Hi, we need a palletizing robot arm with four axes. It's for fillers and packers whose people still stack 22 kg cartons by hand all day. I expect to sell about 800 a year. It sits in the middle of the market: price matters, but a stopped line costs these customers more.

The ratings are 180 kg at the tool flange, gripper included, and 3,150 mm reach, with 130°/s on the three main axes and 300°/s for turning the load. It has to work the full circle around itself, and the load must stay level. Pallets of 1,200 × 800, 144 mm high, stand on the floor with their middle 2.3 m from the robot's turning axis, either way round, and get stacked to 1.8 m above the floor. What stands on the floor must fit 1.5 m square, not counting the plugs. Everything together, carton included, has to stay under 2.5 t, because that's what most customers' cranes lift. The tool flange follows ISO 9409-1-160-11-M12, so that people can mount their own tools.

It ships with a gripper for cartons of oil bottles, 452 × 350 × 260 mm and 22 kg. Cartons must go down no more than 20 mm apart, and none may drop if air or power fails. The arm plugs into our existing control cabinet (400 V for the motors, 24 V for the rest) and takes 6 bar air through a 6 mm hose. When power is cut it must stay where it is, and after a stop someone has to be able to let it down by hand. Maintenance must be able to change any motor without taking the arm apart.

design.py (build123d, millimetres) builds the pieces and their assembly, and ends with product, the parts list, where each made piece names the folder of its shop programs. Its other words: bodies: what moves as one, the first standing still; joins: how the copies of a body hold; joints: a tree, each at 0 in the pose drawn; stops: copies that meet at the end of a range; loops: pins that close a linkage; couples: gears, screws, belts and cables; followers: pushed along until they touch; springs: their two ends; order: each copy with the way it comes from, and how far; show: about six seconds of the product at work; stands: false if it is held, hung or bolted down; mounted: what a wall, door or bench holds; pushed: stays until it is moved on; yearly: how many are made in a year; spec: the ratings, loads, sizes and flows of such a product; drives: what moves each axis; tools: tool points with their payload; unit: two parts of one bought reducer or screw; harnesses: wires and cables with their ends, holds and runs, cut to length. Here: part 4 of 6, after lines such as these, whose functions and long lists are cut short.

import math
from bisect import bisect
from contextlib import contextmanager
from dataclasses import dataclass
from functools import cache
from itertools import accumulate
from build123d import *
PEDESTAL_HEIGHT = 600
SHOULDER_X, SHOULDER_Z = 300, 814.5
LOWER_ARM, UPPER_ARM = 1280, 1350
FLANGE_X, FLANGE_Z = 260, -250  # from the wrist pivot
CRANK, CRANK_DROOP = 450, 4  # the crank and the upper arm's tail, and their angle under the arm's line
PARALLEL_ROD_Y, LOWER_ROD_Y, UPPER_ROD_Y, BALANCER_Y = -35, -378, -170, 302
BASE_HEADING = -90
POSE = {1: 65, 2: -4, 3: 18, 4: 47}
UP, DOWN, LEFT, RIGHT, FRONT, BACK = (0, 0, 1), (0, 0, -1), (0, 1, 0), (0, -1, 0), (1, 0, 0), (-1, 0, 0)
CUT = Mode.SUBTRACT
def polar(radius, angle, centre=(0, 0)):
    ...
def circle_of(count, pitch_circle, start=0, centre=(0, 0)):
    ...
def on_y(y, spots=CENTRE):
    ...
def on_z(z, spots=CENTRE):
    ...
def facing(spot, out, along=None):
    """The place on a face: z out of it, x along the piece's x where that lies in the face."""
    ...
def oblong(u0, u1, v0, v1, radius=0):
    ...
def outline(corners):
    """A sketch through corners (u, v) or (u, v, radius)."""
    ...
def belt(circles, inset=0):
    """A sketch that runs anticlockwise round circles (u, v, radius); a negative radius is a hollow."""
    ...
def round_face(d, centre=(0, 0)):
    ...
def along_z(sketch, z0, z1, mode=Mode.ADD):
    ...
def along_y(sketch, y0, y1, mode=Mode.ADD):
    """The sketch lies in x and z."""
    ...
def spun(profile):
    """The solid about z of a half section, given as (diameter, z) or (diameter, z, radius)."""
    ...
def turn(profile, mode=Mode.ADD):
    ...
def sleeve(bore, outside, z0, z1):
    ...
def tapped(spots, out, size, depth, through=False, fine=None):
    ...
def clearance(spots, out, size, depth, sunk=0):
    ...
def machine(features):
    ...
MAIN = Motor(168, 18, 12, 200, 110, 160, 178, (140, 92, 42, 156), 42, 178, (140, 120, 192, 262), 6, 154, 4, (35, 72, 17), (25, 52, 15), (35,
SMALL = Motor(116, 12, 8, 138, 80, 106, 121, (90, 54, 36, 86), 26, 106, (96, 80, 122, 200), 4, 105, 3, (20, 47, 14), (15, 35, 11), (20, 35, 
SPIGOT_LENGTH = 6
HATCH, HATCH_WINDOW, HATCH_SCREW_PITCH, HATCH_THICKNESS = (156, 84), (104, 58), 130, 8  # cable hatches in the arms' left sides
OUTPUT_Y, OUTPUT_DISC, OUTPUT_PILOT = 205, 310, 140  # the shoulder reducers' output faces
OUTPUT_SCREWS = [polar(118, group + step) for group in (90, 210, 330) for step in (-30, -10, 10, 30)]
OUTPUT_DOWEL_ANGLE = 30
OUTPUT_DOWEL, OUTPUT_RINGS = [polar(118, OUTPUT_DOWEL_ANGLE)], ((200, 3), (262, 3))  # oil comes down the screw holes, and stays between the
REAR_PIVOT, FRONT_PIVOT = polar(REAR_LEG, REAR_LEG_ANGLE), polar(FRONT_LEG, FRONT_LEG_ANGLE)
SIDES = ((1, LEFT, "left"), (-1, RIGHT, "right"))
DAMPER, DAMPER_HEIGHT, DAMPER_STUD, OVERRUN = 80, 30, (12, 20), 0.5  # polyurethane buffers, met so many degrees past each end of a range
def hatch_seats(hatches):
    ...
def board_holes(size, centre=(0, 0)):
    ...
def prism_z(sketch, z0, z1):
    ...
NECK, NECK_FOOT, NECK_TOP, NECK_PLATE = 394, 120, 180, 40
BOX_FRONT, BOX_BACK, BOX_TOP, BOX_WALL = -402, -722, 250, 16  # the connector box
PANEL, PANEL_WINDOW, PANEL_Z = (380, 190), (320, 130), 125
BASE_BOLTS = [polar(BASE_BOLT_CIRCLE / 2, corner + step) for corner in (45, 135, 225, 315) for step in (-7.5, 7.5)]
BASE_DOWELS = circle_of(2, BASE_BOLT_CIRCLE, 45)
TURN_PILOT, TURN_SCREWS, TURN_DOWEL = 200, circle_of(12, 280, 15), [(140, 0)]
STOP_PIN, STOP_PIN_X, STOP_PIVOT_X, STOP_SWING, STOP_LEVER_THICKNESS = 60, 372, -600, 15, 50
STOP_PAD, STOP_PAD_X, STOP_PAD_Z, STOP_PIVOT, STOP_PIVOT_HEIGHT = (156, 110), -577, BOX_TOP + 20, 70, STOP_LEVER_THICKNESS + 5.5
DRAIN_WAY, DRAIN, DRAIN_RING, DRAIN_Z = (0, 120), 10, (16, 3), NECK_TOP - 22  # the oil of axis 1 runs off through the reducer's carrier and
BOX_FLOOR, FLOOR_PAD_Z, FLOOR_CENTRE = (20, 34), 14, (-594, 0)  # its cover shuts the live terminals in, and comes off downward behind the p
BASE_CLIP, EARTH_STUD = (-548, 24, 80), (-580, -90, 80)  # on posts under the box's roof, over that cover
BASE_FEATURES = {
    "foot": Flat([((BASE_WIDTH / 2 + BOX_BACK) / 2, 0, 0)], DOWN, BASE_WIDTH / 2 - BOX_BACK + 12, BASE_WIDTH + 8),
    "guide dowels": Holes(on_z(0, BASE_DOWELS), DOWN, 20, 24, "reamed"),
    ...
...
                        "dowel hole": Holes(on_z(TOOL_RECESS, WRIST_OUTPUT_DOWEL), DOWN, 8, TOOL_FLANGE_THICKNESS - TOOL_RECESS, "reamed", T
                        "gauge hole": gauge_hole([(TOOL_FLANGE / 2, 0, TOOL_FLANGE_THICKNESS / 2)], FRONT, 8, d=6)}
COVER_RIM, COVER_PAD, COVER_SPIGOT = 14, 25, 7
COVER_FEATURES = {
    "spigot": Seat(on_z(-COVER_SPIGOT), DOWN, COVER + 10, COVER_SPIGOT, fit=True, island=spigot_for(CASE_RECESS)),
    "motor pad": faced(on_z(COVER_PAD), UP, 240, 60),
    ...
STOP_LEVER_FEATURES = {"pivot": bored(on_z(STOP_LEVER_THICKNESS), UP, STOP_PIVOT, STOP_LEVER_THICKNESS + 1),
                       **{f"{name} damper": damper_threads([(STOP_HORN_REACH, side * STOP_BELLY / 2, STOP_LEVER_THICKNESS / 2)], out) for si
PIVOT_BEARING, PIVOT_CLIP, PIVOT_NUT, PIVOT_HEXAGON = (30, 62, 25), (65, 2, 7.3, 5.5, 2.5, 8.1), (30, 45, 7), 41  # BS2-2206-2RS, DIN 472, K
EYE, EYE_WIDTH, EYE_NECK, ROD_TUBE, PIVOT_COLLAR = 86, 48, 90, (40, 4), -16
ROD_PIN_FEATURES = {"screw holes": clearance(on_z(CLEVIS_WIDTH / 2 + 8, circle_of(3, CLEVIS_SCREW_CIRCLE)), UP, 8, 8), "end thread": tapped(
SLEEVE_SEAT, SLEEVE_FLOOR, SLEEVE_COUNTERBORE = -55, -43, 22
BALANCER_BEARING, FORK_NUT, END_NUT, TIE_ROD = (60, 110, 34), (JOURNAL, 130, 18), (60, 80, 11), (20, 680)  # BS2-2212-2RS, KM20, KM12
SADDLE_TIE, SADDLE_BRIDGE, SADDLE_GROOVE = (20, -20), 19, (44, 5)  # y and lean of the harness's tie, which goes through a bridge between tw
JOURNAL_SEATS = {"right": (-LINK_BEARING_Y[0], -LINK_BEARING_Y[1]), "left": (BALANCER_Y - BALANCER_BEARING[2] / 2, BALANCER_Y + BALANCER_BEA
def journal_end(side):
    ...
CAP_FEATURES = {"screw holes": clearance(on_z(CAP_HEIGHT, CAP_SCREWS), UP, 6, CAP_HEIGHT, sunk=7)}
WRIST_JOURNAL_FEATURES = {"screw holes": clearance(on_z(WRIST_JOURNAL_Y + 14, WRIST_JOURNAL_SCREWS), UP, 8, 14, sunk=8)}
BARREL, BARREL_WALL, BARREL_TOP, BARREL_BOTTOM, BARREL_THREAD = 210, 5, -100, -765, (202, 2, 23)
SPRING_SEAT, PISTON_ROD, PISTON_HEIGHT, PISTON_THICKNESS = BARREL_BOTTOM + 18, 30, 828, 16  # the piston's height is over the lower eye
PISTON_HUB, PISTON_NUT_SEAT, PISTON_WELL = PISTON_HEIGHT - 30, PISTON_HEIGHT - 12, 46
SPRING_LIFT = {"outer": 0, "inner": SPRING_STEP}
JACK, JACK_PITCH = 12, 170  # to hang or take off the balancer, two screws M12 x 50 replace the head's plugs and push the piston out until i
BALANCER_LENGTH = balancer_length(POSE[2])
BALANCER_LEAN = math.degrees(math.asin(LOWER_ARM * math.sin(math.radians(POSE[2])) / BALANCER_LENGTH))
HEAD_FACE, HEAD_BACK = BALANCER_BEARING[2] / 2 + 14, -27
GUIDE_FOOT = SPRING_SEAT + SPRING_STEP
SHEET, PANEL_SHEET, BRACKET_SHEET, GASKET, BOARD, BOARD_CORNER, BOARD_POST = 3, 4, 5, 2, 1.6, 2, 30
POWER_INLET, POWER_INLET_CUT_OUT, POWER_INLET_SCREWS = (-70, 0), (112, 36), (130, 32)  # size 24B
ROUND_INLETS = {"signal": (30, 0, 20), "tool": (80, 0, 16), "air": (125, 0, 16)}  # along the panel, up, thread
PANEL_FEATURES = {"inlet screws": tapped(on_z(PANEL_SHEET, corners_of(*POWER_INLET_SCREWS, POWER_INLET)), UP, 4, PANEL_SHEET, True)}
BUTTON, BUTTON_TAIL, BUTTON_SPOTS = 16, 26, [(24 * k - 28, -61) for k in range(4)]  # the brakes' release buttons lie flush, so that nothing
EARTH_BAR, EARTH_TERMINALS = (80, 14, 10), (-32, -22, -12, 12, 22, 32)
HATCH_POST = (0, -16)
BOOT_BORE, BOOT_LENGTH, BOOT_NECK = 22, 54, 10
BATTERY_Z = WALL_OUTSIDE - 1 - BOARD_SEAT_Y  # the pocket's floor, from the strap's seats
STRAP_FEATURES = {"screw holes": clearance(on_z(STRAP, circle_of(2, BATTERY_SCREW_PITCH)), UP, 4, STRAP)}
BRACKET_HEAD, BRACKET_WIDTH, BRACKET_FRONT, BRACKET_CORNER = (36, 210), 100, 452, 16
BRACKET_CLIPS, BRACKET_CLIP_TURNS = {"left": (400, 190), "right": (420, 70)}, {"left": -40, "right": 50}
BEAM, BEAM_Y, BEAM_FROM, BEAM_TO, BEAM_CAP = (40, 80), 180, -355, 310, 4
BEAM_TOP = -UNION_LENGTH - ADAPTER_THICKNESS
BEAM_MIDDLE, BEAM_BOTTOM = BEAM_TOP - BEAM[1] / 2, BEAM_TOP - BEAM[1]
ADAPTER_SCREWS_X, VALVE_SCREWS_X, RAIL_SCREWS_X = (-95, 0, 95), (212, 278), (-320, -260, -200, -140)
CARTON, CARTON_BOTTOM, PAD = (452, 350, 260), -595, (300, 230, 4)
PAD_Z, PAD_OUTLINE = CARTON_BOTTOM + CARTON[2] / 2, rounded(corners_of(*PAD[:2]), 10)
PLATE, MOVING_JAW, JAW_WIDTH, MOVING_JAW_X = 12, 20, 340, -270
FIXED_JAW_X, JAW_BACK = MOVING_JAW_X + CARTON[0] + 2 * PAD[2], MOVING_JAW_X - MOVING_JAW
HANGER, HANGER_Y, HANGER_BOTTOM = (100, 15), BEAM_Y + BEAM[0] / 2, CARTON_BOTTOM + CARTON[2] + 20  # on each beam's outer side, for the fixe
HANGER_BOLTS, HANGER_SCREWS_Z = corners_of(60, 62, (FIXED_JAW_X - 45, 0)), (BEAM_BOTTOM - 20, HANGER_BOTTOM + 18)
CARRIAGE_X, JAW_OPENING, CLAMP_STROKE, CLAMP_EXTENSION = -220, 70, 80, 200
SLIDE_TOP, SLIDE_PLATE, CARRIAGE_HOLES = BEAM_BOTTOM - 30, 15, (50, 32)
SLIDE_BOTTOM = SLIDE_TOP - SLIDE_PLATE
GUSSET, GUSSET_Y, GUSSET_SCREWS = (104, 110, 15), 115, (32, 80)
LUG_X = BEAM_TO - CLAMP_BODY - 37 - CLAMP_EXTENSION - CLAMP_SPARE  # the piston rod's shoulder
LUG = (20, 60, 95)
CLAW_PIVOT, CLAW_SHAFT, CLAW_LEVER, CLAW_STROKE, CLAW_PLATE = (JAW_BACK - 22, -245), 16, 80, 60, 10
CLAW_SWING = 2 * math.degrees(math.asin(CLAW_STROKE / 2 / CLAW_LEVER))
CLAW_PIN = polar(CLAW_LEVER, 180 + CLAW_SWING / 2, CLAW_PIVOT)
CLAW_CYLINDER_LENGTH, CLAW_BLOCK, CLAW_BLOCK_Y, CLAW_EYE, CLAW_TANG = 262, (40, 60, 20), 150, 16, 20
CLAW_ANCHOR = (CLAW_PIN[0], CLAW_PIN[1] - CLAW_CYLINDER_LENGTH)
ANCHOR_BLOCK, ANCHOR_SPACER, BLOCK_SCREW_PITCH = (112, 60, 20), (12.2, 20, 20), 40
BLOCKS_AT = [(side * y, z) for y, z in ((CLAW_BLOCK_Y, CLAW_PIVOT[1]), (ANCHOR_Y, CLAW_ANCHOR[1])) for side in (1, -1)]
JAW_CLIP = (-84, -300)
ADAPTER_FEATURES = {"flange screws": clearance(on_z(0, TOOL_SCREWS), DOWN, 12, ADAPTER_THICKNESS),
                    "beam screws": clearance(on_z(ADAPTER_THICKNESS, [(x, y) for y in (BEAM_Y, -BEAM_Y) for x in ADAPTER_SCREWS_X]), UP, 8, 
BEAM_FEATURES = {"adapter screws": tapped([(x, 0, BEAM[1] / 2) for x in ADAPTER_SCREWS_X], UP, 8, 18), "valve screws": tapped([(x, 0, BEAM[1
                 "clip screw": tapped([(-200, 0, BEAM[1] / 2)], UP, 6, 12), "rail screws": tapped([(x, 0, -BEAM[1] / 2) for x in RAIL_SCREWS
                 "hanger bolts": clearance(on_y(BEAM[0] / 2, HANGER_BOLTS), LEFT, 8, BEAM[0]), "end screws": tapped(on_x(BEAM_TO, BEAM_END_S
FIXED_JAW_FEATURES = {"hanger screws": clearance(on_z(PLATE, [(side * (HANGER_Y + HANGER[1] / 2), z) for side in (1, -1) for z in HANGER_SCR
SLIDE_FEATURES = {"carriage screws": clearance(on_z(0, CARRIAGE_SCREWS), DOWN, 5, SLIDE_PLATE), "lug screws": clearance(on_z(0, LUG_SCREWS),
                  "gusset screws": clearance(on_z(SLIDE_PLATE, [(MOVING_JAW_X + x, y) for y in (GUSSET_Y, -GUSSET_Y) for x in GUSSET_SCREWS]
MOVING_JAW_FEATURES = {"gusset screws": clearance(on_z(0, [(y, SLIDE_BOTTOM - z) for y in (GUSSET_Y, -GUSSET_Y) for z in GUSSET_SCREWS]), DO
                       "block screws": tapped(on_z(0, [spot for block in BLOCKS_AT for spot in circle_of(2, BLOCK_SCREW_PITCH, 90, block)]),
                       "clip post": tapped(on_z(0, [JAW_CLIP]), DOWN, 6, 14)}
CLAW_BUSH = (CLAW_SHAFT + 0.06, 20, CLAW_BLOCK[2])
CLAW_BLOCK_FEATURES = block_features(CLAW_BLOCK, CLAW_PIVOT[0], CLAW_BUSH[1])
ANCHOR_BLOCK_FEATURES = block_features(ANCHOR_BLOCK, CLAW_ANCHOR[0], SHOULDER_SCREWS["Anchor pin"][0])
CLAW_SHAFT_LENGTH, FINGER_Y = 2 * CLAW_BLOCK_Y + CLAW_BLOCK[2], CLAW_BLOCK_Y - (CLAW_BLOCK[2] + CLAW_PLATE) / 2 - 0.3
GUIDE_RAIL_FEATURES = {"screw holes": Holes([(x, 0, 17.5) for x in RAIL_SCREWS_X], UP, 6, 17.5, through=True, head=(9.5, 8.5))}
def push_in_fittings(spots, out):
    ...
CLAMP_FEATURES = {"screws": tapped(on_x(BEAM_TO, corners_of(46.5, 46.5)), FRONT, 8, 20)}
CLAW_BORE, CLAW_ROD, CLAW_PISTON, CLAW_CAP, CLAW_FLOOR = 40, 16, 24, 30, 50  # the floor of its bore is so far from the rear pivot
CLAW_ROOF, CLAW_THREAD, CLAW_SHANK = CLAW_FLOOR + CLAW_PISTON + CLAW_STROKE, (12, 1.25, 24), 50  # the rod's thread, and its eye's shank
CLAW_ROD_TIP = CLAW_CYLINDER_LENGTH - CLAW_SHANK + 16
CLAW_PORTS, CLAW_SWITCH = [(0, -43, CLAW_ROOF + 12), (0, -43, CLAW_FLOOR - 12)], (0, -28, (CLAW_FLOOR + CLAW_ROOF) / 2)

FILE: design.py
def make_claw_cylinder():
    """A round cylinder, from its rear pivot along z."""
    nose = CLAW_ROOF + 2 * CLAW_CAP
    with BuildPart() as cylinder:
        turn(stepped(CLAW_FLOOR - CLAW_CAP, [(50, CLAW_FLOOR), (CLAW_BORE + 2, CLAW_ROOF), (50, CLAW_ROOF + CLAW_CAP), (38, nose)], 0.5))
        along_y(belt([(0, 0, 15), (0, 8, 15)]), -CLAW_TANG / 2 + 0.1, CLAW_TANG / 2 - 0.1)
        push_in_fittings(CLAW_PORTS, RIGHT)
        along_z(outline(oblong(-4, 4, CLAW_SWITCH[1], -19, 1)), CLAW_SWITCH[2] - CLAW_STROKE / 2, CLAW_SWITCH[2] + CLAW_STROKE / 2)
        along_y(round_face(SHOULDER_SCREWS["Anchor pin"][0]), -CLAW_TANG, CLAW_TANG, CUT)
        turn([(0, CLAW_FLOOR), (CLAW_BORE, CLAW_FLOOR), (CLAW_BORE, CLAW_ROOF), (CLAW_ROD + 0.06, CLAW_ROOF), (CLAW_ROD + 0.06, nose), (0, nose)], CUT)
    return cylinder.part


def make_claw_piston():
    return make_turned(stepped(CLAW_FLOOR, [(CLAW_BORE - 0.1, CLAW_FLOOR + CLAW_PISTON), (CLAW_ROD, CLAW_ROD_TIP - CLAW_THREAD[2]), (CLAW_THREAD[0], CLAW_ROD_TIP)], 0.5))


def make_claw_rod_end():
    with BuildPart() as end:
        along_y(round_face(32), -CLAW_EYE / 2 + 0.1, CLAW_EYE / 2 - 0.1)
        turn([(CLAW_THREAD[0], -CLAW_SHANK), (20, -CLAW_SHANK), (18, -26), (14, -20), (14, -12), (0, -12), (0, 22 - CLAW_SHANK), (CLAW_THREAD[0], 22 - CLAW_SHANK)])
        along_y(round_face(SHOULDER_SCREWS["Claw pin"][0]), -CLAW_EYE, CLAW_EYE, CUT)
    return end.part


VALVE_FROM, VALVE_TO = 204, 286
VALVE_PORTS = {"open": (272, 42, 18), "close": (254, 42, 18), "claw in": (236, 42, 40), "claw out": (218, 42, 40)}
VALVE_INLETS = {"tool": (VALVE_FROM - 12, -10, 42), "air": (VALVE_FROM - 17, 12, 26)}
VALVE_INPUTS = {"jaw": (263, 33, 42), "claw": (227, 33, 18)}
VALVE_FEATURES = {"screw holes": clearance([(x, 0, 56) for x in VALVE_SCREWS_X], UP, 5, 56, sunk=16)}


def make_valve_island():
    with BuildPart() as island:
        along_z(outline(oblong(VALVE_FROM, VALVE_TO, -25, 25, 3)), 0, 56)
        add([prism_z(outline(oblong(x, x + 18, side, 25, 2)), z0, z1) for x in (226, 246) for side, z0, z1 in ((-25, 56, 64), (-32, 64, 84))])  # check plates and valves
        add([facing(spot, LEFT) * spun(sleeve(0, 8, -9, 0)) for spot in VALVE_INPUTS.values()])
        add(facing(VALVE_INLETS["tool"], BACK) * spun(sleeve(0, 12, -13, 0)))
        push_in_fittings(VALVE_PORTS.values(), LEFT)
        push_in_fittings([VALVE_INLETS["air"]], BACK)
        machine(VALVE_FEATURES)
    return island.part


def make_carton():
    with BuildPart() as carton:
        Box(*CARTON, align=(Align.MIN, Align.CENTER, Align.MIN))
        fillet(carton.edges(), 3)
    return carton.part


# ---------------------------------------------------------------- where the links stand
AT_FLOOR = Location()
AT_BASE = Pos(0, 0, PEDESTAL_HEIGHT) * Rot(0, 0, BASE_HEADING)
AT_FRAME = AT_BASE * Rot(0, 0, POSE[1])
AT_SHOULDER = AT_FRAME * Pos(SHOULDER_X, 0, SHOULDER_Z)
AT_LOWER = AT_SHOULDER * Rot(0, POSE[2], 0)
AT_CRANK = AT_SHOULDER * Rot(0, POSE[3] - CRANK_DROOP, 0)
AT_LINK = AT_LOWER * Pos(0, 0, LOWER_ARM) * Rot(0, -POSE[2], 0)
AT_UPPER = AT_LINK * Rot(0, POSE[3], 0)
AT_WRIST = AT_UPPER * Pos(UPPER_ARM, 0, 0) * Rot(0, -POSE[3], 0)
AT_UNION = AT_WRIST * Pos(FLANGE_X, 0, FLANGE_Z)
AT_TOOL = AT_UNION * Rot(0, 0, POSE[4])
AT_PARALLEL_ROD = AT_CRANK * Pos(-CRANK, PARALLEL_ROD_Y, 0) * Rot(0, POSE[2] - POSE[3] + CRANK_DROOP, 0)
AT_LOWER_ROD = AT_SHOULDER * Pos(REAR_PIVOT[0], LOWER_ROD_Y, REAR_PIVOT[1]) * Rot(0, POSE[2], 0)
AT_UPPER_ROD = AT_LINK * Pos(FRONT_PIVOT[0], UPPER_ROD_Y, FRONT_PIVOT[1]) * Rot(0, 90 + POSE[3], 0)
AT_BARREL = AT_LINK * Pos(0, BALANCER_Y, 0) * Rot(0, BALANCER_LEAN, 0)
AT_PISTON_ROD = AT_BARREL * Pos(0, 0, -BALANCER_LENGTH)
AT_MOTOR = {1: AT_FRAME * Pos(*TURN_MOTOR, DRUM_TOP) * Rot(0, 0, TURN_MOTOR_ANGLE),
            2: AT_SHOULDER * facing((0, COVER_Y + COVER_PAD, 0), LEFT, BACK),
            3: AT_SHOULDER * facing((0, -COVER_Y - COVER_PAD, 0), RIGHT),
            4: AT_WRIST * Pos(*AXIS_4, POT_TOP) * Rot(0, 0, 180)}
MOTORS = {1: MAIN, 2: MAIN, 3: MAIN, 4: SMALL}
SQUEEZED_GASKET = 0.85 * GASKET
AT_PANEL = AT_BASE * facing((BOX_BACK - SQUEEZED_GASKET, 0, PANEL_Z), BACK)
AT_POCKET = AT_FRAME * facing(*on_y(POCKET_Y, [POCKET_CENTRE]), LEFT)
AT_BOOT = AT_FRAME * facing(*on_y(WALL_OUTSIDE - 1, [CABLE_HOLES["pocket"][:2]]), LEFT)
AT_BOX_FLOOR = AT_BASE * facing(*on_z(FLOOR_PAD_Z, [FLOOR_CENTRE]), DOWN, LEFT)
AT_EARTH_BAR = AT_BASE * facing(EARTH_STUD, DOWN, BACK)
AT_CLAW = AT_TOOL * facing(*on_y(0, [CLAW_PIVOT]), RIGHT)
AT_CLAW_CYLINDER = AT_TOOL * facing(*on_y(0, [CLAW_ANCHOR]), UP)
AT_CLAMP = AT_TOOL * Pos(0, 0, BEAM_MIDDLE)
AT_VALVES = AT_TOOL * Pos(0, -BEAM_Y, BEAM_TOP)
OVER = Rot(0, 180, 0)

# ---------------------------------------------------------------- fitting: each call lists copies with their body, their joins and their step
PLACES, BODIES, JOINS, STEPS, HOLDS = {}, {"base": []}, [], [[]], {}
BEARINGS = {"6202": ("ball", *SMALL.rear_bearing), "6204": ("ball", *SMALL.front_bearing), "6205": ("ball", *MAIN.rear_bearing), "6207": ("ball", *MAIN.front_bearing),
            "6016": ("ball", *CRANK_BEARING), "61822": ("ball", *WHEEL_BEARING), "22206": ("spherical", *PIVOT_BEARING), "22208": ("spherical", *ROD_BEARING),
            "22212": ("spherical", *BALANCER_BEARING), "30212": ("taper", *LINK_BEARING), "30214": ("taper", *ELBOW_BEARING), "32008": ("taper", *WRIST_BEARING)}


def point(place, x=0, y=0, z=0):
    return [round(v, 3) for v in (place * Pos(x, y, z)).position]


def heading(place, way=UP):
    return [round(v, 6) for v in (place * Pos(*way)).position - place.position]


def last(name):
    return f"{name}-{len(PLACES[name])}"


def every(*names):
    return [f"{name}-{k + 1}" for name in names for k in range(len(PLACES[name]))]


def copies(name, body, places, **joined):
    """joined: the kind of join, and the piece to whose latest copy it goes."""
    names = []
    for place in places:
        PLACES.setdefault(name, []).append(place)
        names.append(last(name))
    BODIES.setdefault(body, []).extend(names)
    JOINS.extend([copy, last(other), how] for copy in names for how, other in joined.items())
    return names


def step(names, place, way, travel):
    STEPS[-1].append({"put": names, **({"from": heading(place, way), "travel": travel} if any("put" in earlier for earlier in STEPS[-1]) else {})})


def fit(name, body, *places, way=UP, travel=60, **joined):
    """way: where the copies come from, in their own coordinates."""
    step(copies(name, body, places, **joined), places[0], way, travel)


def fit_unit(*parts, way=UP, travel=100):
    """The parts (name, body, place) of one bought unit."""
    step([copies(name, body, [place])[0] for name, body, place in parts], parts[0][2], way, travel)


@contextmanager
def on_bench(name, place, way, travel):
    STEPS.append([])
    yield
    group = {"group": name, "steps": STEPS.pop()}
    STEPS[-1].append(group)
    step([f"@{name}"], place, way, travel)


@contextmanager
def led_in(*moves):
    """What is fitted inside comes in by these moves, given from its place outward."""
    first = len(STEPS[-1])
    yield
    STEPS[-1][first:] = [{"put": earlier["put"], "path": list(moves)} for earlier in STEPS[-1][first:]]


def fit_screws(size, length, body, place, holes=None, lift=0):
    # every screw, pin and post goes in with thread locker, and every plug with sealant
    seats = holes.seats(lift) if holes else [Pos(0, 0, lift)]
    fit(f"Screw M{size}x{length}", body, *(place * seat for seat in seats), travel=length + 2)


def fit_bearing(number, place, outer, inner, way=UP, travel=80):
    """outer, inner: each ring's body and, if it is pressed there, the piece that seats it."""
    step([copies(f"Bearing {number} {ring} ring", body, [place], **({"press": seat[0]} if seat else {}))[0] for ring, (body, *seat) in (("outer", outer), ("inner", inner))], place, way, travel)


def fit_seal(seal, body, place, seat, way=DOWN):
    fit(f"Shaft seal {seal[0]}", body, place, way=way, travel=30, press=seat)


def fit_o_ring(ring, body, face, travel=30):
    fit(f"O-ring {ring[0]}", body, face * Pos(0, 0, -0.4 * ring[1]), travel=travel)


def fit_clip(hold, d, body, place, post=0, screw=10):
    """A P-clip, on a post of that length; the harness is held there."""
    if post:
        fit(f"Clip post {post}", body, place, travel=12)
    place *= Pos(0, 0, post)
    fit(f"P-clip {d}", body, place, travel=10)
    fit_screws(6, screw, body, place, lift=CLIP_TAB)
    HOLDS[hold] = {"by": last(f"P-clip {d}"), "after": last(f"P-clip {d}"), "at": point(place, 0, d / 2 + CLIP_REACH, d / 2 + CLIP_WALL), "along": heading(place, FRONT)}


def fit_dampers(body, at, *threads):
    for holes in threads:
        fit("Damper", body, *(at * seat for seat in holes.seats()), travel=DAMPER_STUD[1] + 2)


def fit_hatches(body, at, hatches):
    for k, (x, y, z, angle) in enumerate(hatches, 1):
        place = at * facing((x, y, z), LEFT) * Rot(0, 0, -angle)
        with on_bench(f"{body} hatch {k}", place, UP, 100):
            fit("Hatch", body, place)
            fit_clip(f"{body} {k}", ARM_CLIP, body, place * Pos(*HATCH_POST) * OVER, 60)
        fit("Hatch screw", body, *(at * seat for seat in hatch_seats(hatches)[f"hatch {k} screws"].seats(HATCH_THICKNESS)), travel=18)


def fit_motor(axis, body, gear):
    motor, at, rotor = MOTORS[axis], AT_MOTOR[axis], f"rotor {axis}"
    size = "Main" if motor is MAIN else "Wrist"
    housing, shaft, cup = f"{size} motor housing", f"{size} motor shaft", cup_features(motor)
    fit_o_ring(motor.o_ring, body, at)
    with on_bench(f"motor {axis}", at, UP, 100):
        fit(housing, body, at)
        fit(f"{size} stator", body, at, travel=140, press=housing)
        fit(f"Dowel {STATOR_PIN}", body, at * at_stator_pin(motor), travel=20, press=housing)
        fit_seal(motor.seal, body, at * Pos(0, 0, motor.seal[2] - SPIGOT_LENGTH) * OVER, housing, UP)
        with on_bench(f"rotor {axis} on its shaft", at, UP, 230):
            fit(shaft, rotor, at)
            fit(f"{size} rotor", rotor, at, travel=200, press=shaft)
            for number, z, way in zip(("6207", "6205") if motor is MAIN else ("6204", "6202"), (FRONT_BEARING_Z, rear_bearing_z(motor)), (DOWN, UP)):
                fit_bearing(number, at * Pos(0, 0, z), [body], [rotor, shaft], way, 100)
            fit(f"{size} brake key", rotor, at, way=FRONT, travel=20)
        if motor is MAIN:
            fit("Motor shim", body, at * Pos(0, 0, rear_bearing_z(motor) + motor.rear_bearing[2]))
        fit(f"{size} brake housing", body, at, travel=100)
        fit_screws(motor.cup_screw, 25 if motor is MAIN else 20, body, at, cup["flange holes"])
        fit_unit((f"{size} brake magnet", body, at), (f"{size} brake disc", rotor, at))
        fit_screws(motor.brake[3], motor.brake[2] + 10, body, at, brake_features(motor)["screw holes"])
        fit_unit(("Resolver stator", body, at * Pos(0, 0, resolver_z(motor))), ("Resolver rotor", rotor, at * Pos(0, 0, resolver_z(motor) + 1)))
        JOINS.extend([last(hub), last(shaft), "press"] for hub in (f"{size} brake disc", "Resolver rotor"))
        fit_screws(3, 8, body, at, brake_features(motor)["resolver screws"], 2)
        clamp = at * Pos(0, 0, resolver_z(motor) + RESOLVER[2])
        fit("Resolver washer", rotor, clamp)
        fit_screws(*RESOLVER_CLAMP, rotor, clamp, lift=RESOLVER_WASHER[2])
        fit(f"{size} power socket", body, at * cup["power socket"].seats()[0], travel=12)
        fit("Signal socket", body, at * cup["signal socket"].seats()[0], travel=12)
        fit(f"{size} motor lid", body, at)
        fit_screws(motor.lid_screw, 16, body, at, lid_features(motor)["screw holes"])
        fit(f"{size} key", rotor, at, way=FRONT, travel=20)
        fit(gear, rotor, at, way=DOWN)
        end = at * Pos(0, 0, PINION_END if axis == 1 else INPUT_GEAR[motor][1]) * OVER
        if axis == 1:
            fit("End washer", rotor, end)
        fit_screws(motor.shaft_end[3], 20 if motor is MAIN else 45, rotor, end, lift=END_WASHER[2] * (axis == 1))
    if axis == 1:  # the braked motor is turned as it goes down, so that the helical teeth run into mesh
        STEPS[-1][-1] = {"put": ["@motor 1"], "path": [heading(at, (0, 0, rise)) for rise in (GEAR_WIDTH + 2, 80)], "lead": PINION_LEAD, "at": point(at)}
    fit_screws(motor.bolt, 35 if motor is MAIN else 25, body, at, housing_features(motor)["flange holes"])

def fit_turntable():
    wheel = AT_FRAME * Rot(0, 0, TURN_MOTOR_ANGLE)
    fit("Frame", "frame", AT_FRAME)
    fit_o_ring(TURN_CASE_RING, "frame", AT_FRAME * Pos(0, 0, FRAME_FOOT) * OVER)
    with on_bench("turn gear", AT_FRAME, DOWN, 200):
        fit_unit(("Turn reducer case", "frame", AT_FRAME), ("Turn reducer carrier", "base", AT_BASE), ("Turn reducer input", "centre wheel", wheel))
        fit("Centre wheel", "centre wheel", wheel)
        fit_screws(8, 25, "centre wheel", wheel, WHEEL_FEATURES["screw holes"])
        fit_bearing("61822", AT_FRAME * Pos(0, 0, WHEEL_BEARING_Z), ["frame"], ["centre wheel", "Centre wheel"])
        fit("Diamond pin 12", "base", AT_BASE * Pos(*TURN_DOWEL[0], NECK_TOP) * OVER, press="Turn reducer carrier")
    fit_screws(12, 80, "frame", AT_FRAME, TURN_CASE_FEATURES["screw holes"])
    with on_bench("base with its stop", AT_BASE, DOWN, 100):
        fit("Base", "base", AT_BASE)
        pivot = AT_BASE * Pos(STOP_PIVOT_X, 0, STOP_PAD_Z)
        with on_bench("stop lever", pivot, UP, 100):
            fit("Stop lever", "stop lever", pivot)
            fit_dampers("stop lever", pivot, STOP_LEVER_FEATURES["left damper"], STOP_LEVER_FEATURES["right damper"])
        fit("Friction washer", "base", pivot * Pos(0, 0, STOP_PIVOT_HEIGHT - FRICTION_WASHER[2]))
        fit("Stop washer", "base", pivot * Pos(0, 0, STOP_PIVOT_HEIGHT))
        fit("Stop lever screw", "base", pivot * Pos(0, 0, STOP_PIVOT_HEIGHT + STOP_WASHER[2]))
        fit("Earth bar", "base", AT_EARTH_BAR)
        fit_screws(6, 20, "base", AT_EARTH_BAR, lift=EARTH_BAR[2])
        fit("Oil plug", "base", AT_BASE * BASE_FEATURES["drain plug"].seats()[0])
        fit_o_ring(DRAIN_RING, "base", AT_BASE * Pos(*DRAIN_WAY, NECK_TOP))
    fit_screws(16, 65, "base", AT_BASE, TURN_CARRIER_FEATURES["screws"], NECK_PLATE)
    with on_bench("cable tube", AT_BASE, DOWN, 460):
        fit("Cable tube", "base", AT_BASE)
        fit(f"O-ring {TUBE_RING[0]}", "base", AT_BASE * Pos(0, 0, TUBE_RING_Z), travel=260)
    fit_screws(6, 20, "base", AT_BASE, TUBE_FEATURES["screw holes"])
    fit_seal(TUBE_SEAL, "frame", AT_FRAME * Pos(0, 0, DRUM_TOP) * OVER, "Frame")
    for z, out in zip(TUBE_ENDS, (DOWN, UP)):
        fit("Tube liner", "base", AT_BASE * facing((0, 0, z), out), travel=30, press="Cable tube")
    with led_in([0, 0, DECK_BOTTOM - STOP_PIN_SEAT - STOP_PIN_DEPTH - 3], heading(AT_FRAME, (200, 0, 0))):
        fit("Stop pin", "frame", AT_FRAME * Pos(STOP_PIN_X, 0, STOP_PIN_SEAT))
    fit_screws(10, 30, "frame", AT_FRAME, FRAME_FEATURES["stop pin screw"])
    fit("Oil plug", "frame", AT_FRAME * FRAME_FEATURES["oil plug"].seats()[0])
    fit_motor(1, "frame", "Pinion")
    fit_dampers("frame", AT_FRAME, FRAME_FEATURES["dampers"], FRAME_FEATURES["heel damper"])


def fit_lower_arm():
    eyes = [AT_PARALLEL_ROD * facing(spot, RIGHT) for spot in on_y(0, ROD_EYES)]
    with on_bench("lower arm with its crank", AT_SHOULDER * Rot(0, -30, 0), FRONT, 900):
        fit("Crank", "crank", AT_CRANK)
        with on_bench("parallel rod", AT_PARALLEL_ROD, UP, 200):
            fit("Parallel rod", "parallel rod", AT_PARALLEL_ROD)
            for eye, body in zip(eyes, ("crank", "upper arm")):
                fit_bearing("22208", eye * Pos(0, 0, -ROD_BEARING[2] / 2), ["parallel rod", "Parallel rod"], [body])
                fit("Circlip 80", "parallel rod", eye * Pos(0, 0, ROD_BEARING[2] / 2))
                fit("Rod guide ring", "parallel rod", eye * Pos(0, 0, ROD_EYE_WIDTH / 2), press="Parallel rod")
        fit_rod_pin("crank", AT_CRANK, CRANK_PIN)
        for k in range(2):
            fit_bearing("6016", AT_CRANK * facing((0, CRANK_BEARING_Y + k * CRANK_BEARING[2], 0), LEFT), ["lower arm"], ["crank", "Crank"])
        fit("Lower arm", "lower arm", AT_LOWER, way=LEFT, travel=260)
        fit_dampers("lower arm", AT_LOWER, *(LOWER_FEATURES[f"{name} damper"] for name in ELBOW_DAMPERS))
    for (side, out, _), axis, body, at, piece in zip(SIDES, (2, 3), ("lower arm", "crank"), (AT_LOWER, AT_CRANK), ("Lower arm", "Crank")):
        case, carrier = (link * facing((0, side * OUTPUT_Y, 0), out) for link in (AT_SHOULDER, at))
        cover = AT_SHOULDER * facing((0, side * COVER_Y, 0), out)
        fit("Diamond pin 12", body, carrier * Pos(*OUTPUT_DOWEL[0]) * Rot(0, 0, OUTPUT_DOWEL_ANGLE), press=piece)
        for ring in OUTPUT_RINGS:
            fit_o_ring(ring, body, carrier, travel=150)
        with on_bench(f"reducer {axis}", case, UP, 150):
            fit_unit(("Shoulder reducer case", "frame", case), ("Shoulder reducer carrier", body, carrier))
            fit(f"O-ring {CASE_RING[0]}", "frame", case * Pos(0, 0, CASE_RING_Z), way=DOWN, travel=80)
        fit_screws(12, 45, "frame", case, SHOULDER_CASE_FEATURES["screw holes"])
        fit_screws(16, 110, body, carrier, SHOULDER_CARRIER_FEATURES["screw holes"])
        fit_o_ring(COVER_RING, "frame", cover)
        fit("Gearbox cover", "frame", cover)
        fit_screws(8, 25, "frame", cover, COVER_FEATURES["screw holes"])
        fit("Oil plug", "frame", *(cover * seat for seat in COVER_FEATURES["oil plugs"].seats()))
        fit_motor(axis, "frame", "Shoulder input gear")


def fit_rod_pin(body, at, spot):
    place = at * facing(*on_y(PARALLEL_ROD_Y, [spot]), RIGHT)
    fit("Rod pin", body, place, travel=120)
    fit_screws(8, 20, body, place, ROD_PIN_FEATURES["screw holes"])
    fit("Pin sleeve", body, place, way=DOWN)
    fit_screws(12, 30, body, place * Pos(0, 0, SLEEVE_SEAT) * OVER)


def fit_upper_arm():
    with on_bench("upper arm", AT_LOWER, UP, 300):
        fit("Upper arm", "upper arm", AT_UPPER)
        for k in (1, 2):
            fit("Grease nipple", "upper arm", *(AT_UPPER * seat for seat in UPPER_FEATURES[f"grease holes {k}"].seats()), travel=10)
        fit_screws(6, 8, "upper arm", AT_UPPER, UPPER_FEATURES["grease holes 3"])
        for _, out, _ in SIDES:
            for x, number, seat, body, seal, face in ((0, "30214", ELBOW_BEARING_Y, "lower arm", ELBOW_SEAL, HUB_FACE), (UPPER_ARM, "32008", WRIST_BEARING_Y, "wrist", WRIST_SEAL, TIP_FACE)):
                bore = AT_UPPER * facing((x, 0, 0), out)
                fit_bearing(number, bore * Pos(0, 0, seat), ["upper arm", "Upper arm"], [body])
                fit_seal(seal, "upper arm", bore * Pos(0, 0, face) * OVER, "Upper arm")
    for k, (_, out, name) in enumerate(SIDES, 1):
        fit(f"Elbow journal {name}", "lower arm", at_journal(out), travel=120, press="Lower arm")  # a light press: tie rod and ring nut set and hold it
        JOINS.append([f"Bearing 30214 inner ring-{k}", last(f"Elbow journal {name}"), "press"])  # against an anvil in the hub's gap, which backs the ring
        fit("Ring nut KM20", "lower arm", at_journal(out, FORK_OUTSIDE), travel=140)
    for _, out, _ in SIDES:  # each inner seal is drawn in from the gap, by a sleeve that stops on the journal's end
        with led_in(heading(at_journal(out), (0, 0, -20)), heading(at_journal(LEFT), (*polar(200, 45), 0))):
            fit_seal(ELBOW_INNER_SEAL, "upper arm", AT_UPPER * facing((0, 0, 0), out) * Pos(0, 0, ELBOW_BEARING_Y - 1) * OVER, "Upper arm")  # its lip points away from the bearing, and lets old grease out
    fit_rod_pin("upper arm", AT_UPPER, TAIL_PIN)


AT_SADDLE = AT_LOWER * Pos(0, 0, LOWER_ARM) * Rot(0, SADDLE_TIE[1], 0)


def at_journal(out, along=0):
    return AT_LOWER * facing((0, 0, LOWER_ARM), out) * Pos(0, 0, along)


def fit_wrist():
    case = AT_WRIST * Pos(*AXIS_4)
    carrier = case * Rot(0, 0, POSE[4])
    with on_bench("wrist", AT_WRIST, FRONT, 200):
        fit("Wrist housing", "wrist", AT_WRIST)
        with on_bench("reducer 4", case, DOWN, 100):
            fit_unit(("Wrist reducer case", "wrist", case), ("Wrist reducer carrier", "tool", carrier))
            fit(f"O-ring {WRIST_CASE_RING[0]}", "wrist", case * Pos(0, 0, WRIST_CASE_RING_Z))
        fit_screws(8, 35, "wrist", case, WRIST_CASE_FEATURES["screw holes"])
        fit("Oil plug", "tool", carrier * WRIST_CARRIER_FEATURES["drain plug"].seats()[0])
        fit("Diamond pin 8", "tool", carrier * Pos(*WRIST_OUTPUT_DOWEL[0], WRIST_OUTPUT_Z) * OVER, press="Wrist reducer carrier")
        with on_bench("tool flange", AT_TOOL, DOWN, 60):
            fit("Tool flange", "tool", AT_TOOL)
            fit("Diamond pin 12", "tool", AT_TOOL * Pos(*TOOL_DOWEL[0]) * OVER, press="Tool flange")
        fit_screws(10, 25, "tool", AT_TOOL, TOOL_FLANGE_FEATURES["screw holes"])
        fit_motor(4, "wrist", "Wrist input gear")
        fit("Oil plug", "wrist", AT_WRIST * WRIST_FEATURES["oil plug"].seats()[0])
        fit("Hose bracket", "wrist", AT_WRIST)
        fit_screws(6, 12, "wrist", AT_WRIST, WRIST_FEATURES["bracket screws"], BRACKET_SHEET)
    for k, (_, out, _) in enumerate(SIDES, 1):
        place = AT_WRIST * facing((0, 0, 0), out)
        with on_bench(f"wrist journal {k}", place, UP, 100):
            fit("Wrist journal", "wrist", place)
            fit("Wrist shim", "wrist", place * Pos(0, 0, WRIST_BEARING_Y + WRIST_BEARING[2]), way=DOWN)
        JOINS.append([f"Bearing 32008 inner ring-{k}", last("Wrist journal"), "press"])  # against an anvil in the tip's gap, which backs the ring
        fit_screws(8, 20, "wrist", place, WRIST_JOURNAL_FEATURES["screw holes"])
    for _, out, _ in SIDES:  # each cap is pushed in from the gap, up to the outer ring
        bore = AT_UPPER * facing((UPPER_ARM, 0, 0), out)
        with led_in(heading(bore, (0, 0, -15)), heading(AT_UPPER, (0, 0, 120))):
            fit("Sealing cap", "upper arm", bore * Pos(0, 0, WRIST_BEARING_Y - SEALING_CAP[1]) * OVER, press="Upper arm")


def fit_pivot(body, place):
    fit("Pivot pin", body, place)
    fit("Thrust washer", body, place)


def fit_eye_bearing(eye, place, rod, body):
    fit_bearing("22206", place * Pos(0, 0, -PIVOT_BEARING[2] / 2), [rod], [body])
    JOINS.append([last("Bearing 22206 outer ring"), eye, "press"])
    fit("Circlip 62", rod, place * Pos(0, 0, PIVOT_BEARING[2] / 2))


def close_eye(eye, place, rod, body):
    fit("Ring nut KM6", body, place * Pos(0, 0, PIVOT_BEARING[2] / 2), travel=20)
    fit("Sealing cap", rod, place * Pos(0, 0, EYE_WIDTH / 2), travel=20)
    JOINS.append([last("Sealing cap"), eye, "press"])


def fit_levelling_rod(rod, at, places, bodies):
    """Gives what close_eye needs for each end."""
    tube, ends = f"{rod.capitalize()} tube", []
    with on_bench(rod, at, RIGHT, 60):
        fit(tube, rod, at * Pos(0, 0, EYE_NECK))
        for place, body in zip(places, bodies):
            fit("Rod eye", rod, place, way=BACK, weld=tube)
            ends.append((last("Rod eye"), place, rod, body))
        for end in ends:
            fit_eye_bearing(*end)
    return ends


def fit_linkage():
    at_frame, at_rear = AT_LOWER_ROD * facing((0, 0, 0), RIGHT, UP), AT_LOWER_ROD * facing((0, 0, LOWER_ARM), RIGHT, DOWN)
    at_front, at_wrist = AT_UPPER_ROD * facing((0, 0, 0), LEFT, UP), AT_UPPER_ROD * facing((0, 0, UPPER_ARM), RIGHT, DOWN)
    fit_pivot("wrist", at_wrist)
    fit_pivot("frame", at_frame)
    ends = fit_levelling_rod("upper rod", AT_UPPER_ROD, (at_front, at_wrist), ("link", "wrist"))
    with on_bench("link", AT_LINK, RIGHT, 120):
        fit("Link", "link", AT_LINK)
        for y, (side, out, _) in zip(LINK_BEARING_Y, SIDES):
            fit_bearing("30212", AT_LINK * facing((0, y - side * LINK_BEARING[2], 0), out), ["link", "Link"], ["lower arm", "Elbow journal right"])
        fit_seal(LINK_SEAL, "link", AT_LINK * facing((0, LINK_INSIDE, 0), RIGHT), "Link")
        fit_pivot("link", at_front)
        fit_pivot("link", at_rear)
    fit("Ring nut KM12", "lower arm", at_journal(RIGHT, JOURNAL_SEATS["right"][1]))
    for end in ends + fit_levelling_rod("lower rod", AT_LOWER_ROD, (at_frame, at_rear), ("frame", "link")):
        close_eye(*end)


def fit_balancer():
    """It is hung with its jack screws set to the pins' distance; then they come out, and the plugs go in."""
    eye = ("Balancer eye-1", AT_PISTON_ROD * facing((0, 0, 0), LEFT, UP), "piston rod", "frame")
    fit_pivot("frame", eye[1])
    with on_bench("balancer", AT_BARREL, LEFT, 100):
        fit("Balancer barrel", "barrel", AT_BARREL)
        fit("Balancer head", "barrel", AT_BARREL, weld="Balancer barrel")
        with on_bench("spring pack", AT_BARREL, DOWN, 660):
            fit("Balancer rod", "piston rod", AT_PISTON_ROD)
            fit("Balancer piston", "piston rod", AT_PISTON_ROD, travel=80)
            fit("Lock nut M20", "piston rod", AT_PISTON_ROD * Pos(0, 0, PISTON_NUT_SEAT))
            for which in ("inner", "outer"):
                fit(f"{which.capitalize()} spring", "barrel", AT_BARREL * Pos(0, 0, SPRING_SEAT + SPRING_LIFT[which]), way=DOWN, travel=800)
            with on_bench("barrel end", AT_BARREL, DOWN, 400):
                fit("Balancer end", "barrel", AT_BARREL)
                fit("Guide bush", "barrel", AT_BARREL * Pos(0, 0, BARREL_BOTTOM - 10), way=DOWN, press="Balancer end")
                fit("Spring guide", "barrel", AT_BARREL * Pos(0, 0, GUIDE_FOOT), press="Balancer end")
            fit("Balancer eye", "piston rod", eye[1], way=BACK)
        fit_eye_bearing(*eye)
        fit_bearing("22212", at_journal(LEFT, JOURNAL_SEATS["left"][0]), ["barrel", "Balancer head"], ["lower arm"])
        fit("Head guide ring", "barrel", AT_BARREL * facing((0, HEAD_BACK, 0), RIGHT), travel=20, press="Balancer head")
    close_eye(*eye)
    fit("Ring nut KM12", "lower arm", at_journal(LEFT, JOURNAL_SEATS["left"][1]))
    fit("Jack plug", "barrel", *(AT_BARREL * Pos(*spot, BARREL_TOP + 12) for spot in circle_of(2, JACK_PITCH)), travel=20)
    with led_in(heading(at_journal(LEFT), (*polar(100, 60), 0))):
        fit("Cable saddle", "lower arm", AT_SADDLE * facing((0, 0, 0), LEFT, UP))
    fit("Tie rod", "lower arm", at_journal(LEFT, (TIE_ROD[1] + journal_end("left") - journal_end("right")) / 2), travel=TIE_ROD[1], press="Cable saddle")
    for (_, out, name), body, face in zip(SIDES, ("barrel", "link"), (AT_BARREL * Pos(0, HEAD_FACE, 0), AT_LINK * Pos(0, LINK_OUTSIDE, 0))):
        fit("Washer M20", "lower arm", at_journal(out, journal_end(name)))
        fit("Lock nut M20", "lower arm", at_journal(out, journal_end(name) + WASHERS[20][2]))
        fit("Elbow cap", body, face * facing((0, 0, 0), out))
        fit_screws(6, 40, body, face * facing((0, 0, 0), out), CAP_FEATURES["screw holes"])


def fit_electrics():
    battery = AT_FRAME * facing(*on_y(BOARD_SEAT_Y, [BATTERY_CENTRE]), LEFT)
    for side, out, name in SIDES:
        x, z, hole = CABLE_HOLES[name]
        fit(f"Grommet {hole}", "frame", AT_FRAME * facing((x, side * WALL_OUTSIDE, z), out), snap="Frame")
    fit("Cable boot", "frame", AT_BOOT, travel=130, snap="Frame")
    HOLDS["pocket"] = {"by": last("Cable boot"), "at": point(AT_BOOT, z=BOOT_NECK / 2 - BOOT_LENGTH), "along": heading(AT_BOOT)}
    fit("Battery", "frame", battery * Pos(0, 0, BATTERY_Z))
    fit("Battery strap", "frame", battery)
    fit_screws(4, 8, "frame", battery, STRAP_FEATURES["screw holes"])
    for name, size, centre in (("Measuring board", MEASURING_BOARD, MEASURING_CENTRE), ("Brake board", BRAKE_BOARD, BRAKE_CENTRE)):
        place, holes = AT_FRAME * facing(*on_y(BOARD_SEAT_Y, [centre]), LEFT, BACK), tapped(on_z(0, board_holes(size)), UP, 4, 8)
        fit("Board post", "frame", *(place * seat for seat in holes.seats()))
        fit(name, "frame", place * Pos(0, 0, BOARD_POST))
        fit_screws(4, 8, "frame", place, holes, BOARD_POST + BOARD)
    fit("Connector gasket", "base", AT_PANEL * Pos(0, 0, -SQUEEZED_GASKET))
    with on_bench("connector plate", AT_PANEL, UP, 60):
        fit("Connector plate", "base", AT_PANEL)
        fit("Power inlet", "base", AT_PANEL * Pos(*POWER_INLET, PANEL_SHEET))
        fit_screws(4, 8, "base", AT_PANEL, PANEL_FEATURES["inlet screws"], 4)
        for name, (u, v, thread) in ROUND_INLETS.items():
            fit(f"{name.capitalize()} inlet", "base", AT_PANEL * Pos(u, v, PANEL_SHEET))
            fit(f"Panel nut M{thread}", "base", AT_PANEL * Pos(u, v) * OVER)
    fit_screws(6, 16, "base", AT_BASE, BASE_FEATURES["panel screws"], SQUEEZED_GASKET + PANEL_SHEET)


def close_harness():
    """The harnesses are in, with all their plugs on. Clamp, clips and hatches close on them in turn from the frame's clamp outward, so that the free end gives the slack."""
    clamp = AT_FRAME * Pos(*TRUNK_PILLAR) * Pos(0, 0, CLAMP_HALF[2])
    with led_in([0, 0, 240], heading(AT_FRAME, (-700, 0, 0))):
        fit("Clamp half", "frame", clamp * OVER)
        fit("Clamp half", "frame", clamp)
        fit_screws(6, 50, "frame", AT_FRAME, FRAME_FEATURES["clamp screws"], 2 * CLAMP_HALF[2])
        fit_clip("arm", ARM_CLIP, "frame", AT_FRAME * Pos(*DECK_CLIP, DRUM_TOP), 60)
    HOLDS["trunk"] = {"by": last("Clamp half"), "after": last("Clamp half"), "at": point(clamp), "along": heading(clamp, FRONT)}
    fit("Earth screw", "frame", AT_FRAME * Pos(*DECK_EARTH, DRUM_TOP + 1), travel=14)
    fit_clip("base", TRUNK_CLIP, "base", AT_BASE * facing(BASE_CLIP, DOWN))
    fit_hatches("lower arm", AT_LOWER, LOWER_HATCHES)
    fit_hatches("upper arm", AT_UPPER, UPPER_HATCHES)
    fit_clip("wrist", ARM_CLIP, "wrist", AT_WRIST * Pos(*WRIST_CLIP) * Rot(0, 0, WRIST_CLIP_TURN), 30)
    for side, out, name in SIDES:
        place = AT_WRIST * facing(*on_y(side * BRACKET_WIDTH / 2, [BRACKET_CLIPS[name]]), out) * Rot(0, 0, BRACKET_CLIP_TURNS[name])
        fit_clip(f"bracket {name}", CONDUIT_CLIP, "wrist", place, screw=16)
        fit("Clip nut", "wrist", place * Pos(0, 0, -BRACKET_SHEET) * OVER, travel=14)


def fit_covers():
    cover = AT_POCKET * Pos(0, 0, SQUEEZED_GASKET)
    fit("Service gasket", "frame", AT_POCKET)
    with on_bench("button cover", cover, UP, 60):
        fit("Button cover", "frame", cover)
        fit("Release button", "frame", *(cover * Pos(*spot, SHEET) for spot in BUTTON_SPOTS))
        fit(f"Panel nut M{BUTTON}", "frame", *(cover * Pos(*spot) * OVER * Rot(0, 0, 30) for spot in BUTTON_SPOTS))
    fit_screws(6, 16, "frame", AT_FRAME, FRAME_FEATURES["pocket screws"], SQUEEZED_GASKET + SHEET)


def close_base():
    fit("Service gasket", "base", AT_BOX_FLOOR)
    fit("Service cover", "base", AT_BOX_FLOOR * Pos(0, 0, SQUEEZED_GASKET))
    fit_screws(6, 16, "base", AT_BASE, BASE_FEATURES["floor screws"], SQUEEZED_GASKET + SHEET)


def fit_pedestal():
    quarters = [Rot(0, 0, 90 * k) for k in range(4)]
    feet = [quarter * Pos(-LEG_PITCH / 2, -LEG_PITCH / 2) for quarter in quarters]
    with on_bench("pedestal", AT_FLOOR, DOWN, 60):
        fit("Pedestal top", "base", AT_BASE * Pos(0, 0, -TOP_FACE))
        for foot in feet:
            fit("Pedestal leg", "base", foot * Pos(0, 0, FOOT_THICKNESS), way=DOWN, weld="Pedestal top")
            fit("Pedestal foot", "base", foot, way=DOWN, weld="Pedestal leg")
        for k, quarter in enumerate(quarters):
            for z, joined in zip(RAIL_HEIGHTS, ({"weld": "Pedestal top"}, {})):
                fit("Pedestal rail", "base", quarter * facing((-RAIL_LENGTH / 2, -LEG_PITCH / 2, z), FRONT), way=BACK, travel=200, **joined)
                JOINS.extend([last("Pedestal rail"), f"Pedestal leg-{(k + end) % 4 + 1}", "weld"] for end in (0, 1))
        for name, spot, z in zip(("Dowel 20", "Diamond pin"), BASE_DOWELS, (-TOP_FACE, 0)):
            fit(name, "base", AT_BASE * Pos(*spot, z) * Rot(0, 0, 45), press="Pedestal top")
    bolts = [AT_BASE * seat for seat in BASE_FEATURES["bolt holes"].seats()]
    fit("Washer M24", "base", *bolts)
    for bolt, spot in zip(bolts, BASE_BOLTS):
        STEPS[-1].append({"put": copies("Base bolt", "base", [bolt * Pos(0, 0, WASHERS[24][2])]), "path": [[0, 0, 104], heading(AT_BASE, (0, 2 * spot[1], 0))]})
    anchors = [foot * seat for foot in feet for seat in FOOT_FEATURES["anchor holes"].seats()]
    fit("Anchor", "base", *(anchor * Pos(0, 0, -FOOT_THICKNESS) for anchor in anchors))
    fit("Washer M16", "base", *anchors)
    fit("Anchor nut", "base", *(anchor * Pos(0, 0, WASHERS[16][2]) for anchor in anchors))

def fit_beams():
    end = AT_TOOL * facing((BEAM_TO, 0, 0), FRONT)
    fit("End plate", "tool", end)
    for side, out, _ in SIDES[::-1]:
        beam, rail = AT_TOOL * Pos(0, side * BEAM_Y, BEAM_MIDDLE), AT_TOOL * facing((0, side * BEAM_Y, BEAM_BOTTOM), DOWN)
        fit("Gripper beam", "tool", beam, way=BACK)
        fit_screws(8, 30, "tool", beam, BEAM_FEATURES["end screws"], PLATE)
        fit("Beam cap", "tool", beam, way=BACK, press="Gripper beam")
        fit("Guide rail", "tool", rail)
        fit_screws(5, 20, "tool", rail, GUIDE_RAIL_FEATURES["screw holes"])
        fit("Guide carriage", "jaw", rail * Pos(CARRIAGE_X, 0), way=BACK, travel=200)
        fit("Jaw hanger", "tool", AT_TOOL * facing((0, side * (HANGER_Y + HANGER[1] / 2) + HANGER[1] / 2, 0), RIGHT), way=(0, 0, -side))
        bolts = [beam * facing(spot, out) for spot in on_y(0, HANGER_BOLTS)]
        fit("Screw M8x65", "tool", *(bolt * Pos(0, 0, BEAM[0] / 2 + HANGER[1]) for bolt in bolts), travel=67)
        fit("Lock nut M8", "tool", *(bolt * Pos(0, 0, -BEAM[0] / 2) * OVER for bolt in bolts), travel=14)
    fit_unit(("Clamp cylinder", "tool", AT_CLAMP), ("Clamp piston", "jaw", AT_CLAMP * facing((LUG_X, 0, 0), BACK)), way=BACK)
    fit_screws(8, 30, "tool", AT_CLAMP, CLAMP_FEATURES["screws"], PLATE)
    fit("Drive lug", "jaw", AT_TOOL * Pos(LUG_X - LUG[0] / 2, 0, SLIDE_TOP), way=BACK)
    fit("Rod nut", "jaw", AT_CLAMP * facing((LUG_X - LUG[0], 0, 0), BACK))


def fit_claw():
    places = [AT_TOOL * Pos(JAW_BACK, y, z) for y, z in BLOCKS_AT]
    blocks, anchors, pin = places[:2], places[2:], AT_CLAW_CYLINDER * facing((0, 0, 0), RIGHT)
    with on_bench("claw", AT_TOOL, BACK, 140):
        fit("Claw shaft", "claw", AT_CLAW)
        fit("Claw lever", "claw", AT_CLAW * Pos(0, 0, -CLAW_EYE / 2 - CLAW_PLATE) * Rot(0, 0, 180 + CLAW_SWING / 2), travel=200, weld="Claw shaft")
        for (side, out, name), block in zip(SIDES, blocks):
            fit("Claw finger", "claw", AT_CLAW * Pos(0, 0, -side * FINGER_Y - CLAW_PLATE / 2), way=(0, 0, -side), weld="Claw shaft")  # on its inner face, away from the block
            with on_bench(f"{name} claw block", block, out, 30):
                fit("Claw block", "jaw", block)
                fit("Claw bush", "jaw", AT_CLAW * Pos(0, 0, -side * CLAW_BLOCK_Y - CLAW_BUSH[2] / 2), press="Claw block")
    for block, anchor in zip(blocks, anchors):
        fit_screws(6, 45, "jaw", block, CLAW_BLOCK_FEATURES["screw holes"])
        fit("Anchor block", "jaw", anchor, way=BACK)
        fit_screws(6, 45, "jaw", anchor, ANCHOR_BLOCK_FEATURES["screw holes"])
    with on_bench("claw cylinder", AT_TOOL, BACK, 60):
        fit_unit(("Claw cylinder", "claw cylinder", AT_CLAW_CYLINDER), ("Claw piston", "claw piston", AT_CLAW_CYLINDER))
        fit("Claw rod nut", "claw piston", AT_CLAW_CYLINDER * Pos(0, 0, CLAW_CYLINDER_LENGTH - CLAW_SHANK) * OVER, way=DOWN)
        fit("Claw rod end", "claw piston", AT_CLAW_CYLINDER * Pos(0, 0, CLAW_CYLINDER_LENGTH))
    fit("Anchor spacer", "jaw", *(pin * Pos(0, 0, z) for z in (CLAW_TANG / 2, -CLAW_TANG / 2 - ANCHOR_SPACER[2])), way=BACK)
    pin *= Pos(0, 0, -SHOULDER_SCREWS["Anchor pin"][1] / 2)
    fit("Anchor pin", "jaw", pin, travel=120)
    fit("Lock nut M10", "jaw", pin * OVER, travel=20)
    fit("Claw pin", "claw", AT_TOOL * facing(*on_y(CLAW_EYE / 2, [CLAW_PIN]), RIGHT), travel=36)


def fit_moving_jaw():
    slide, jaw = AT_TOOL * Pos(0, 0, SLIDE_BOTTOM), AT_TOOL * facing((JAW_BACK, 0, 0), FRONT)
    with on_bench("moving jaw", AT_TOOL, DOWN, 60):
        fit("Slide plate", "jaw", slide)
        fit("Gusset", "jaw", *(AT_TOOL * facing((MOVING_JAW_X, y + GUSSET[2] / 2, SLIDE_BOTTOM), RIGHT) for y in (GUSSET_Y, -GUSSET_Y)), way=RIGHT)
        fit_screws(8, 30, "jaw", slide, SLIDE_FEATURES["gusset screws"])
        fit("Moving jaw", "jaw", jaw, way=DOWN)
        fit_screws(8, 35, "jaw", jaw, MOVING_JAW_FEATURES["gusset screws"])
        fit("Jaw pad", "jaw", jaw * Pos(0, PAD_Z, MOVING_JAW), glue="Moving jaw")
        fit_claw()
    fit_screws(5, 20, "jaw", slide, SLIDE_FEATURES["carriage screws"])
    fit_screws(8, 30, "jaw", slide, SLIDE_FEATURES["lug screws"])


def fit_fixed_jaw():
    jaw = AT_TOOL * facing((FIXED_JAW_X, 0, 0), FRONT)
    fit("Fixed jaw", "tool", jaw)
    fit_screws(8, 30, "tool", jaw, FIXED_JAW_FEATURES["hanger screws"])
    fit("Jaw pad", "tool", jaw * Pos(0, PAD_Z) * OVER, glue="Fixed jaw")


def fit_gripper():
    adapter = AT_TOOL * Pos(0, 0, BEAM_TOP)
    fit_unit(("Union rotor", "tool", AT_TOOL), ("Union stator", "wrist", AT_UNION), way=DOWN)
    fit("Torque pin", "wrist", AT_WRIST * facing(TORQUE_PIN, DOWN), travel=140)
    fit("Adapter plate", "tool", adapter, way=DOWN)
    fit_screws(12, 100, "tool", adapter, ADAPTER_FEATURES["flange screws"])
    with on_bench("gripper", AT_TOOL, DOWN, 150):
        fit_beams()
        fit_moving_jaw()
        fit_fixed_jaw()
        fit("Valve island", "tool", AT_VALVES)
        fit_screws(5, 50, "tool", AT_VALVES, VALVE_FEATURES["screw holes"])
        fit_clip("beam", HOSE_CLIP, "tool", AT_TOOL * Pos(0, -BEAM_Y, BEAM_MIDDLE) * BEAM_FEATURES["clip screw"].seats()[0])
        fit_clip("jaw", HOSE_CLIP, "jaw", AT_TOOL * facing((JAW_BACK, *JAW_CLIP), BACK, DOWN), 60)
    fit_screws(8, 30, "tool", adapter, ADAPTER_FEATURES["beam screws"])
    fit("Carton", "tool", AT_TOOL * Pos(MOVING_JAW_X + PAD[2], 0, CARTON_BOTTOM), way=RIGHT, travel=400)


for stage in (fit_turntable, fit_lower_arm, fit_upper_arm, fit_wrist, fit_electrics, close_harness, fit_covers, fit_linkage, fit_balancer, fit_pedestal, close_base, fit_gripper):
    stage()

# Rails, all but the battery's from the controller's cabinet. On a stop its drives brake the arm; then the stop chain's contactors cut the drives and the brakes' plus:
#   drives 1 to 3, 400 V, 20 A (50 A for under a second), and drive 4, 400 V, 5 A (13 A): power inlet, three cores to each motor's power plug
#   brakes, 24 V, 3.3 A, with the release and check signals: power inlet, brake board J5 and its 5 A fuse; J1 to J4 feed each coil through the motor's power plug
#   release by hand, 24 V, 0.9 A, live past the contactors: power inlet, brake board J5 and its 2 A fuse; J6 goes to the four buttons
#   logic, 24 V, 0.2 A, with RS-485: signal inlet, measuring board J5 and its 0.5 A fuse; J1 to J4 go to each motor's resolver and thermistors through its signal plug
#   turn counters, 3.6 V: battery, measuring board J6 with its 0.1 A fuse and blocking diode
#   gripper, 24 V, 0.2 A, with IO-Link and the pressure switch's signal, and air at 6 bar: tool and air inlets, rotary union, valve island, both cylinders' sensors
#   earth: power inlet, the base's earth bar, and from there a core to each motor's stator and one to the frame
SIGNAL_NETS, BRAKE_NETS, VALVE_NETS = ["+24V", "GND", "A", "B"], ["+24V_BRAKE", "GND", "RELEASE", "+24V_HAND", "CHECK"], ["+24V_TOOL", "AIR_OK", "0V_TOOL", "IO_LINK"]
PHASE_COLOURS, CORE_COLOURS, HOSE = ["brown", "black", "grey", "green-yellow"], ["white", "brown", "green", "yellow", "grey", "pink", "blue", "red"], {"kind": "PU hose 6x4", "d": 6}
SENSOR_NETS, SIGNAL_CABLE, EARTH_WIRE = ["+24V_TOOL", "OPEN", "0V_TOOL", "SHUT"], "4x0.14 screened robot cable", "6 mm2 PTFE green-yellow"
IN_TURN = range(1, 9)  # a plug's pins, where nothing else is said
WINDING_PINS, BRAKE_PINS, RESOLVER_PINS, THERMISTOR_PINS = (1, 2, 6, 3), (4, 5), (1, 2, 3, 4, 5, 6), (7, 8)  # the power plugs take U, V, W and, on their leading third contact, earth
AT_COUPLINGS = AT_UPPER * Pos(670, 0, 60) * Rot(0, 7, 0)  # the wrist's harness is plugged on here, on the upper arm's floor behind its window
COUPLINGS = {"power": ("M17 6", -14), "resolver": ("M12 8", 6), "tool": ("M12 4", 23), "air": ("fitting", 38)}  # plug, y


def resolver_nets(axis):
    return [f"EXC{axis}", "GND", f"SIN{axis}", "GND", f"COS{axis}", "GND"]


def thermistor_nets(axis):
    return [f"PTC{axis}", "GND"]


def coil_nets(axis):
    return [f"FEED{axis}", f"COIL{axis}"]


def button_nets(axis):
    return ["+24V_BUTTONS", f"HAND{axis}"]


def end(copy, by, place, spot=(0, 0, 0), out=UP, row=FRONT, **more):
    return {"on": copy, "by": by, "at": point(place, *spot), "out": heading(place, out), "row": heading(place, row), **more}


def breakout(place, spot, along):
    return {"at": point(place, *spot), "along": heading(place, along)}


def led(place, *spots):
    return [point(place, *spot) for spot in spots]


def cable(kind, start, finish, nets, colours, amps, pins=(IN_TURN, IN_TURN)):
    return {"kind": kind, "from": start, "to": finish, "cores": [[net, str(a), str(b), colour, 0 if net == "PE" else amps] for net, colour, a, b in zip(nets, colours, *pins)]}


def wires(size, start, finish, nets, colours, amps, pins=IN_TURN):
    return [[net, f"{start}.{a}", f"{finish}.{b}", f"{size} {colour}", 0 if net == "PE" else amps] for net, colour, a, b in zip(nets, colours, IN_TURN, pins)]


def phases(axis):
    return [f"{phase}{axis}" for phase in "UVW"]


def of_motor(axis, piece):
    return f"Main {piece}-{axis}" if MOTORS[axis] is MAIN else f"Wrist {piece}-1"


def motor_sockets(axis):
    return [AT_MOTOR[axis] * facing(spot, RIGHT) for spot in socket_spots(MOTORS[axis])]


def solder_cups(socket, place, cups, pins):
    """Some of the solder cups behind a round socket."""
    spots = {str(pin): cups[pin - 1] for pin in pins}
    middle = [sum(values) / len(pins) for values in zip(*spots.values())]
    return end(socket, "solder", place, (*middle, -SOCKET_TAIL), DOWN, pins={pin: point(place, *spot, -SOCKET_TAIL) for pin, spot in spots.items()})
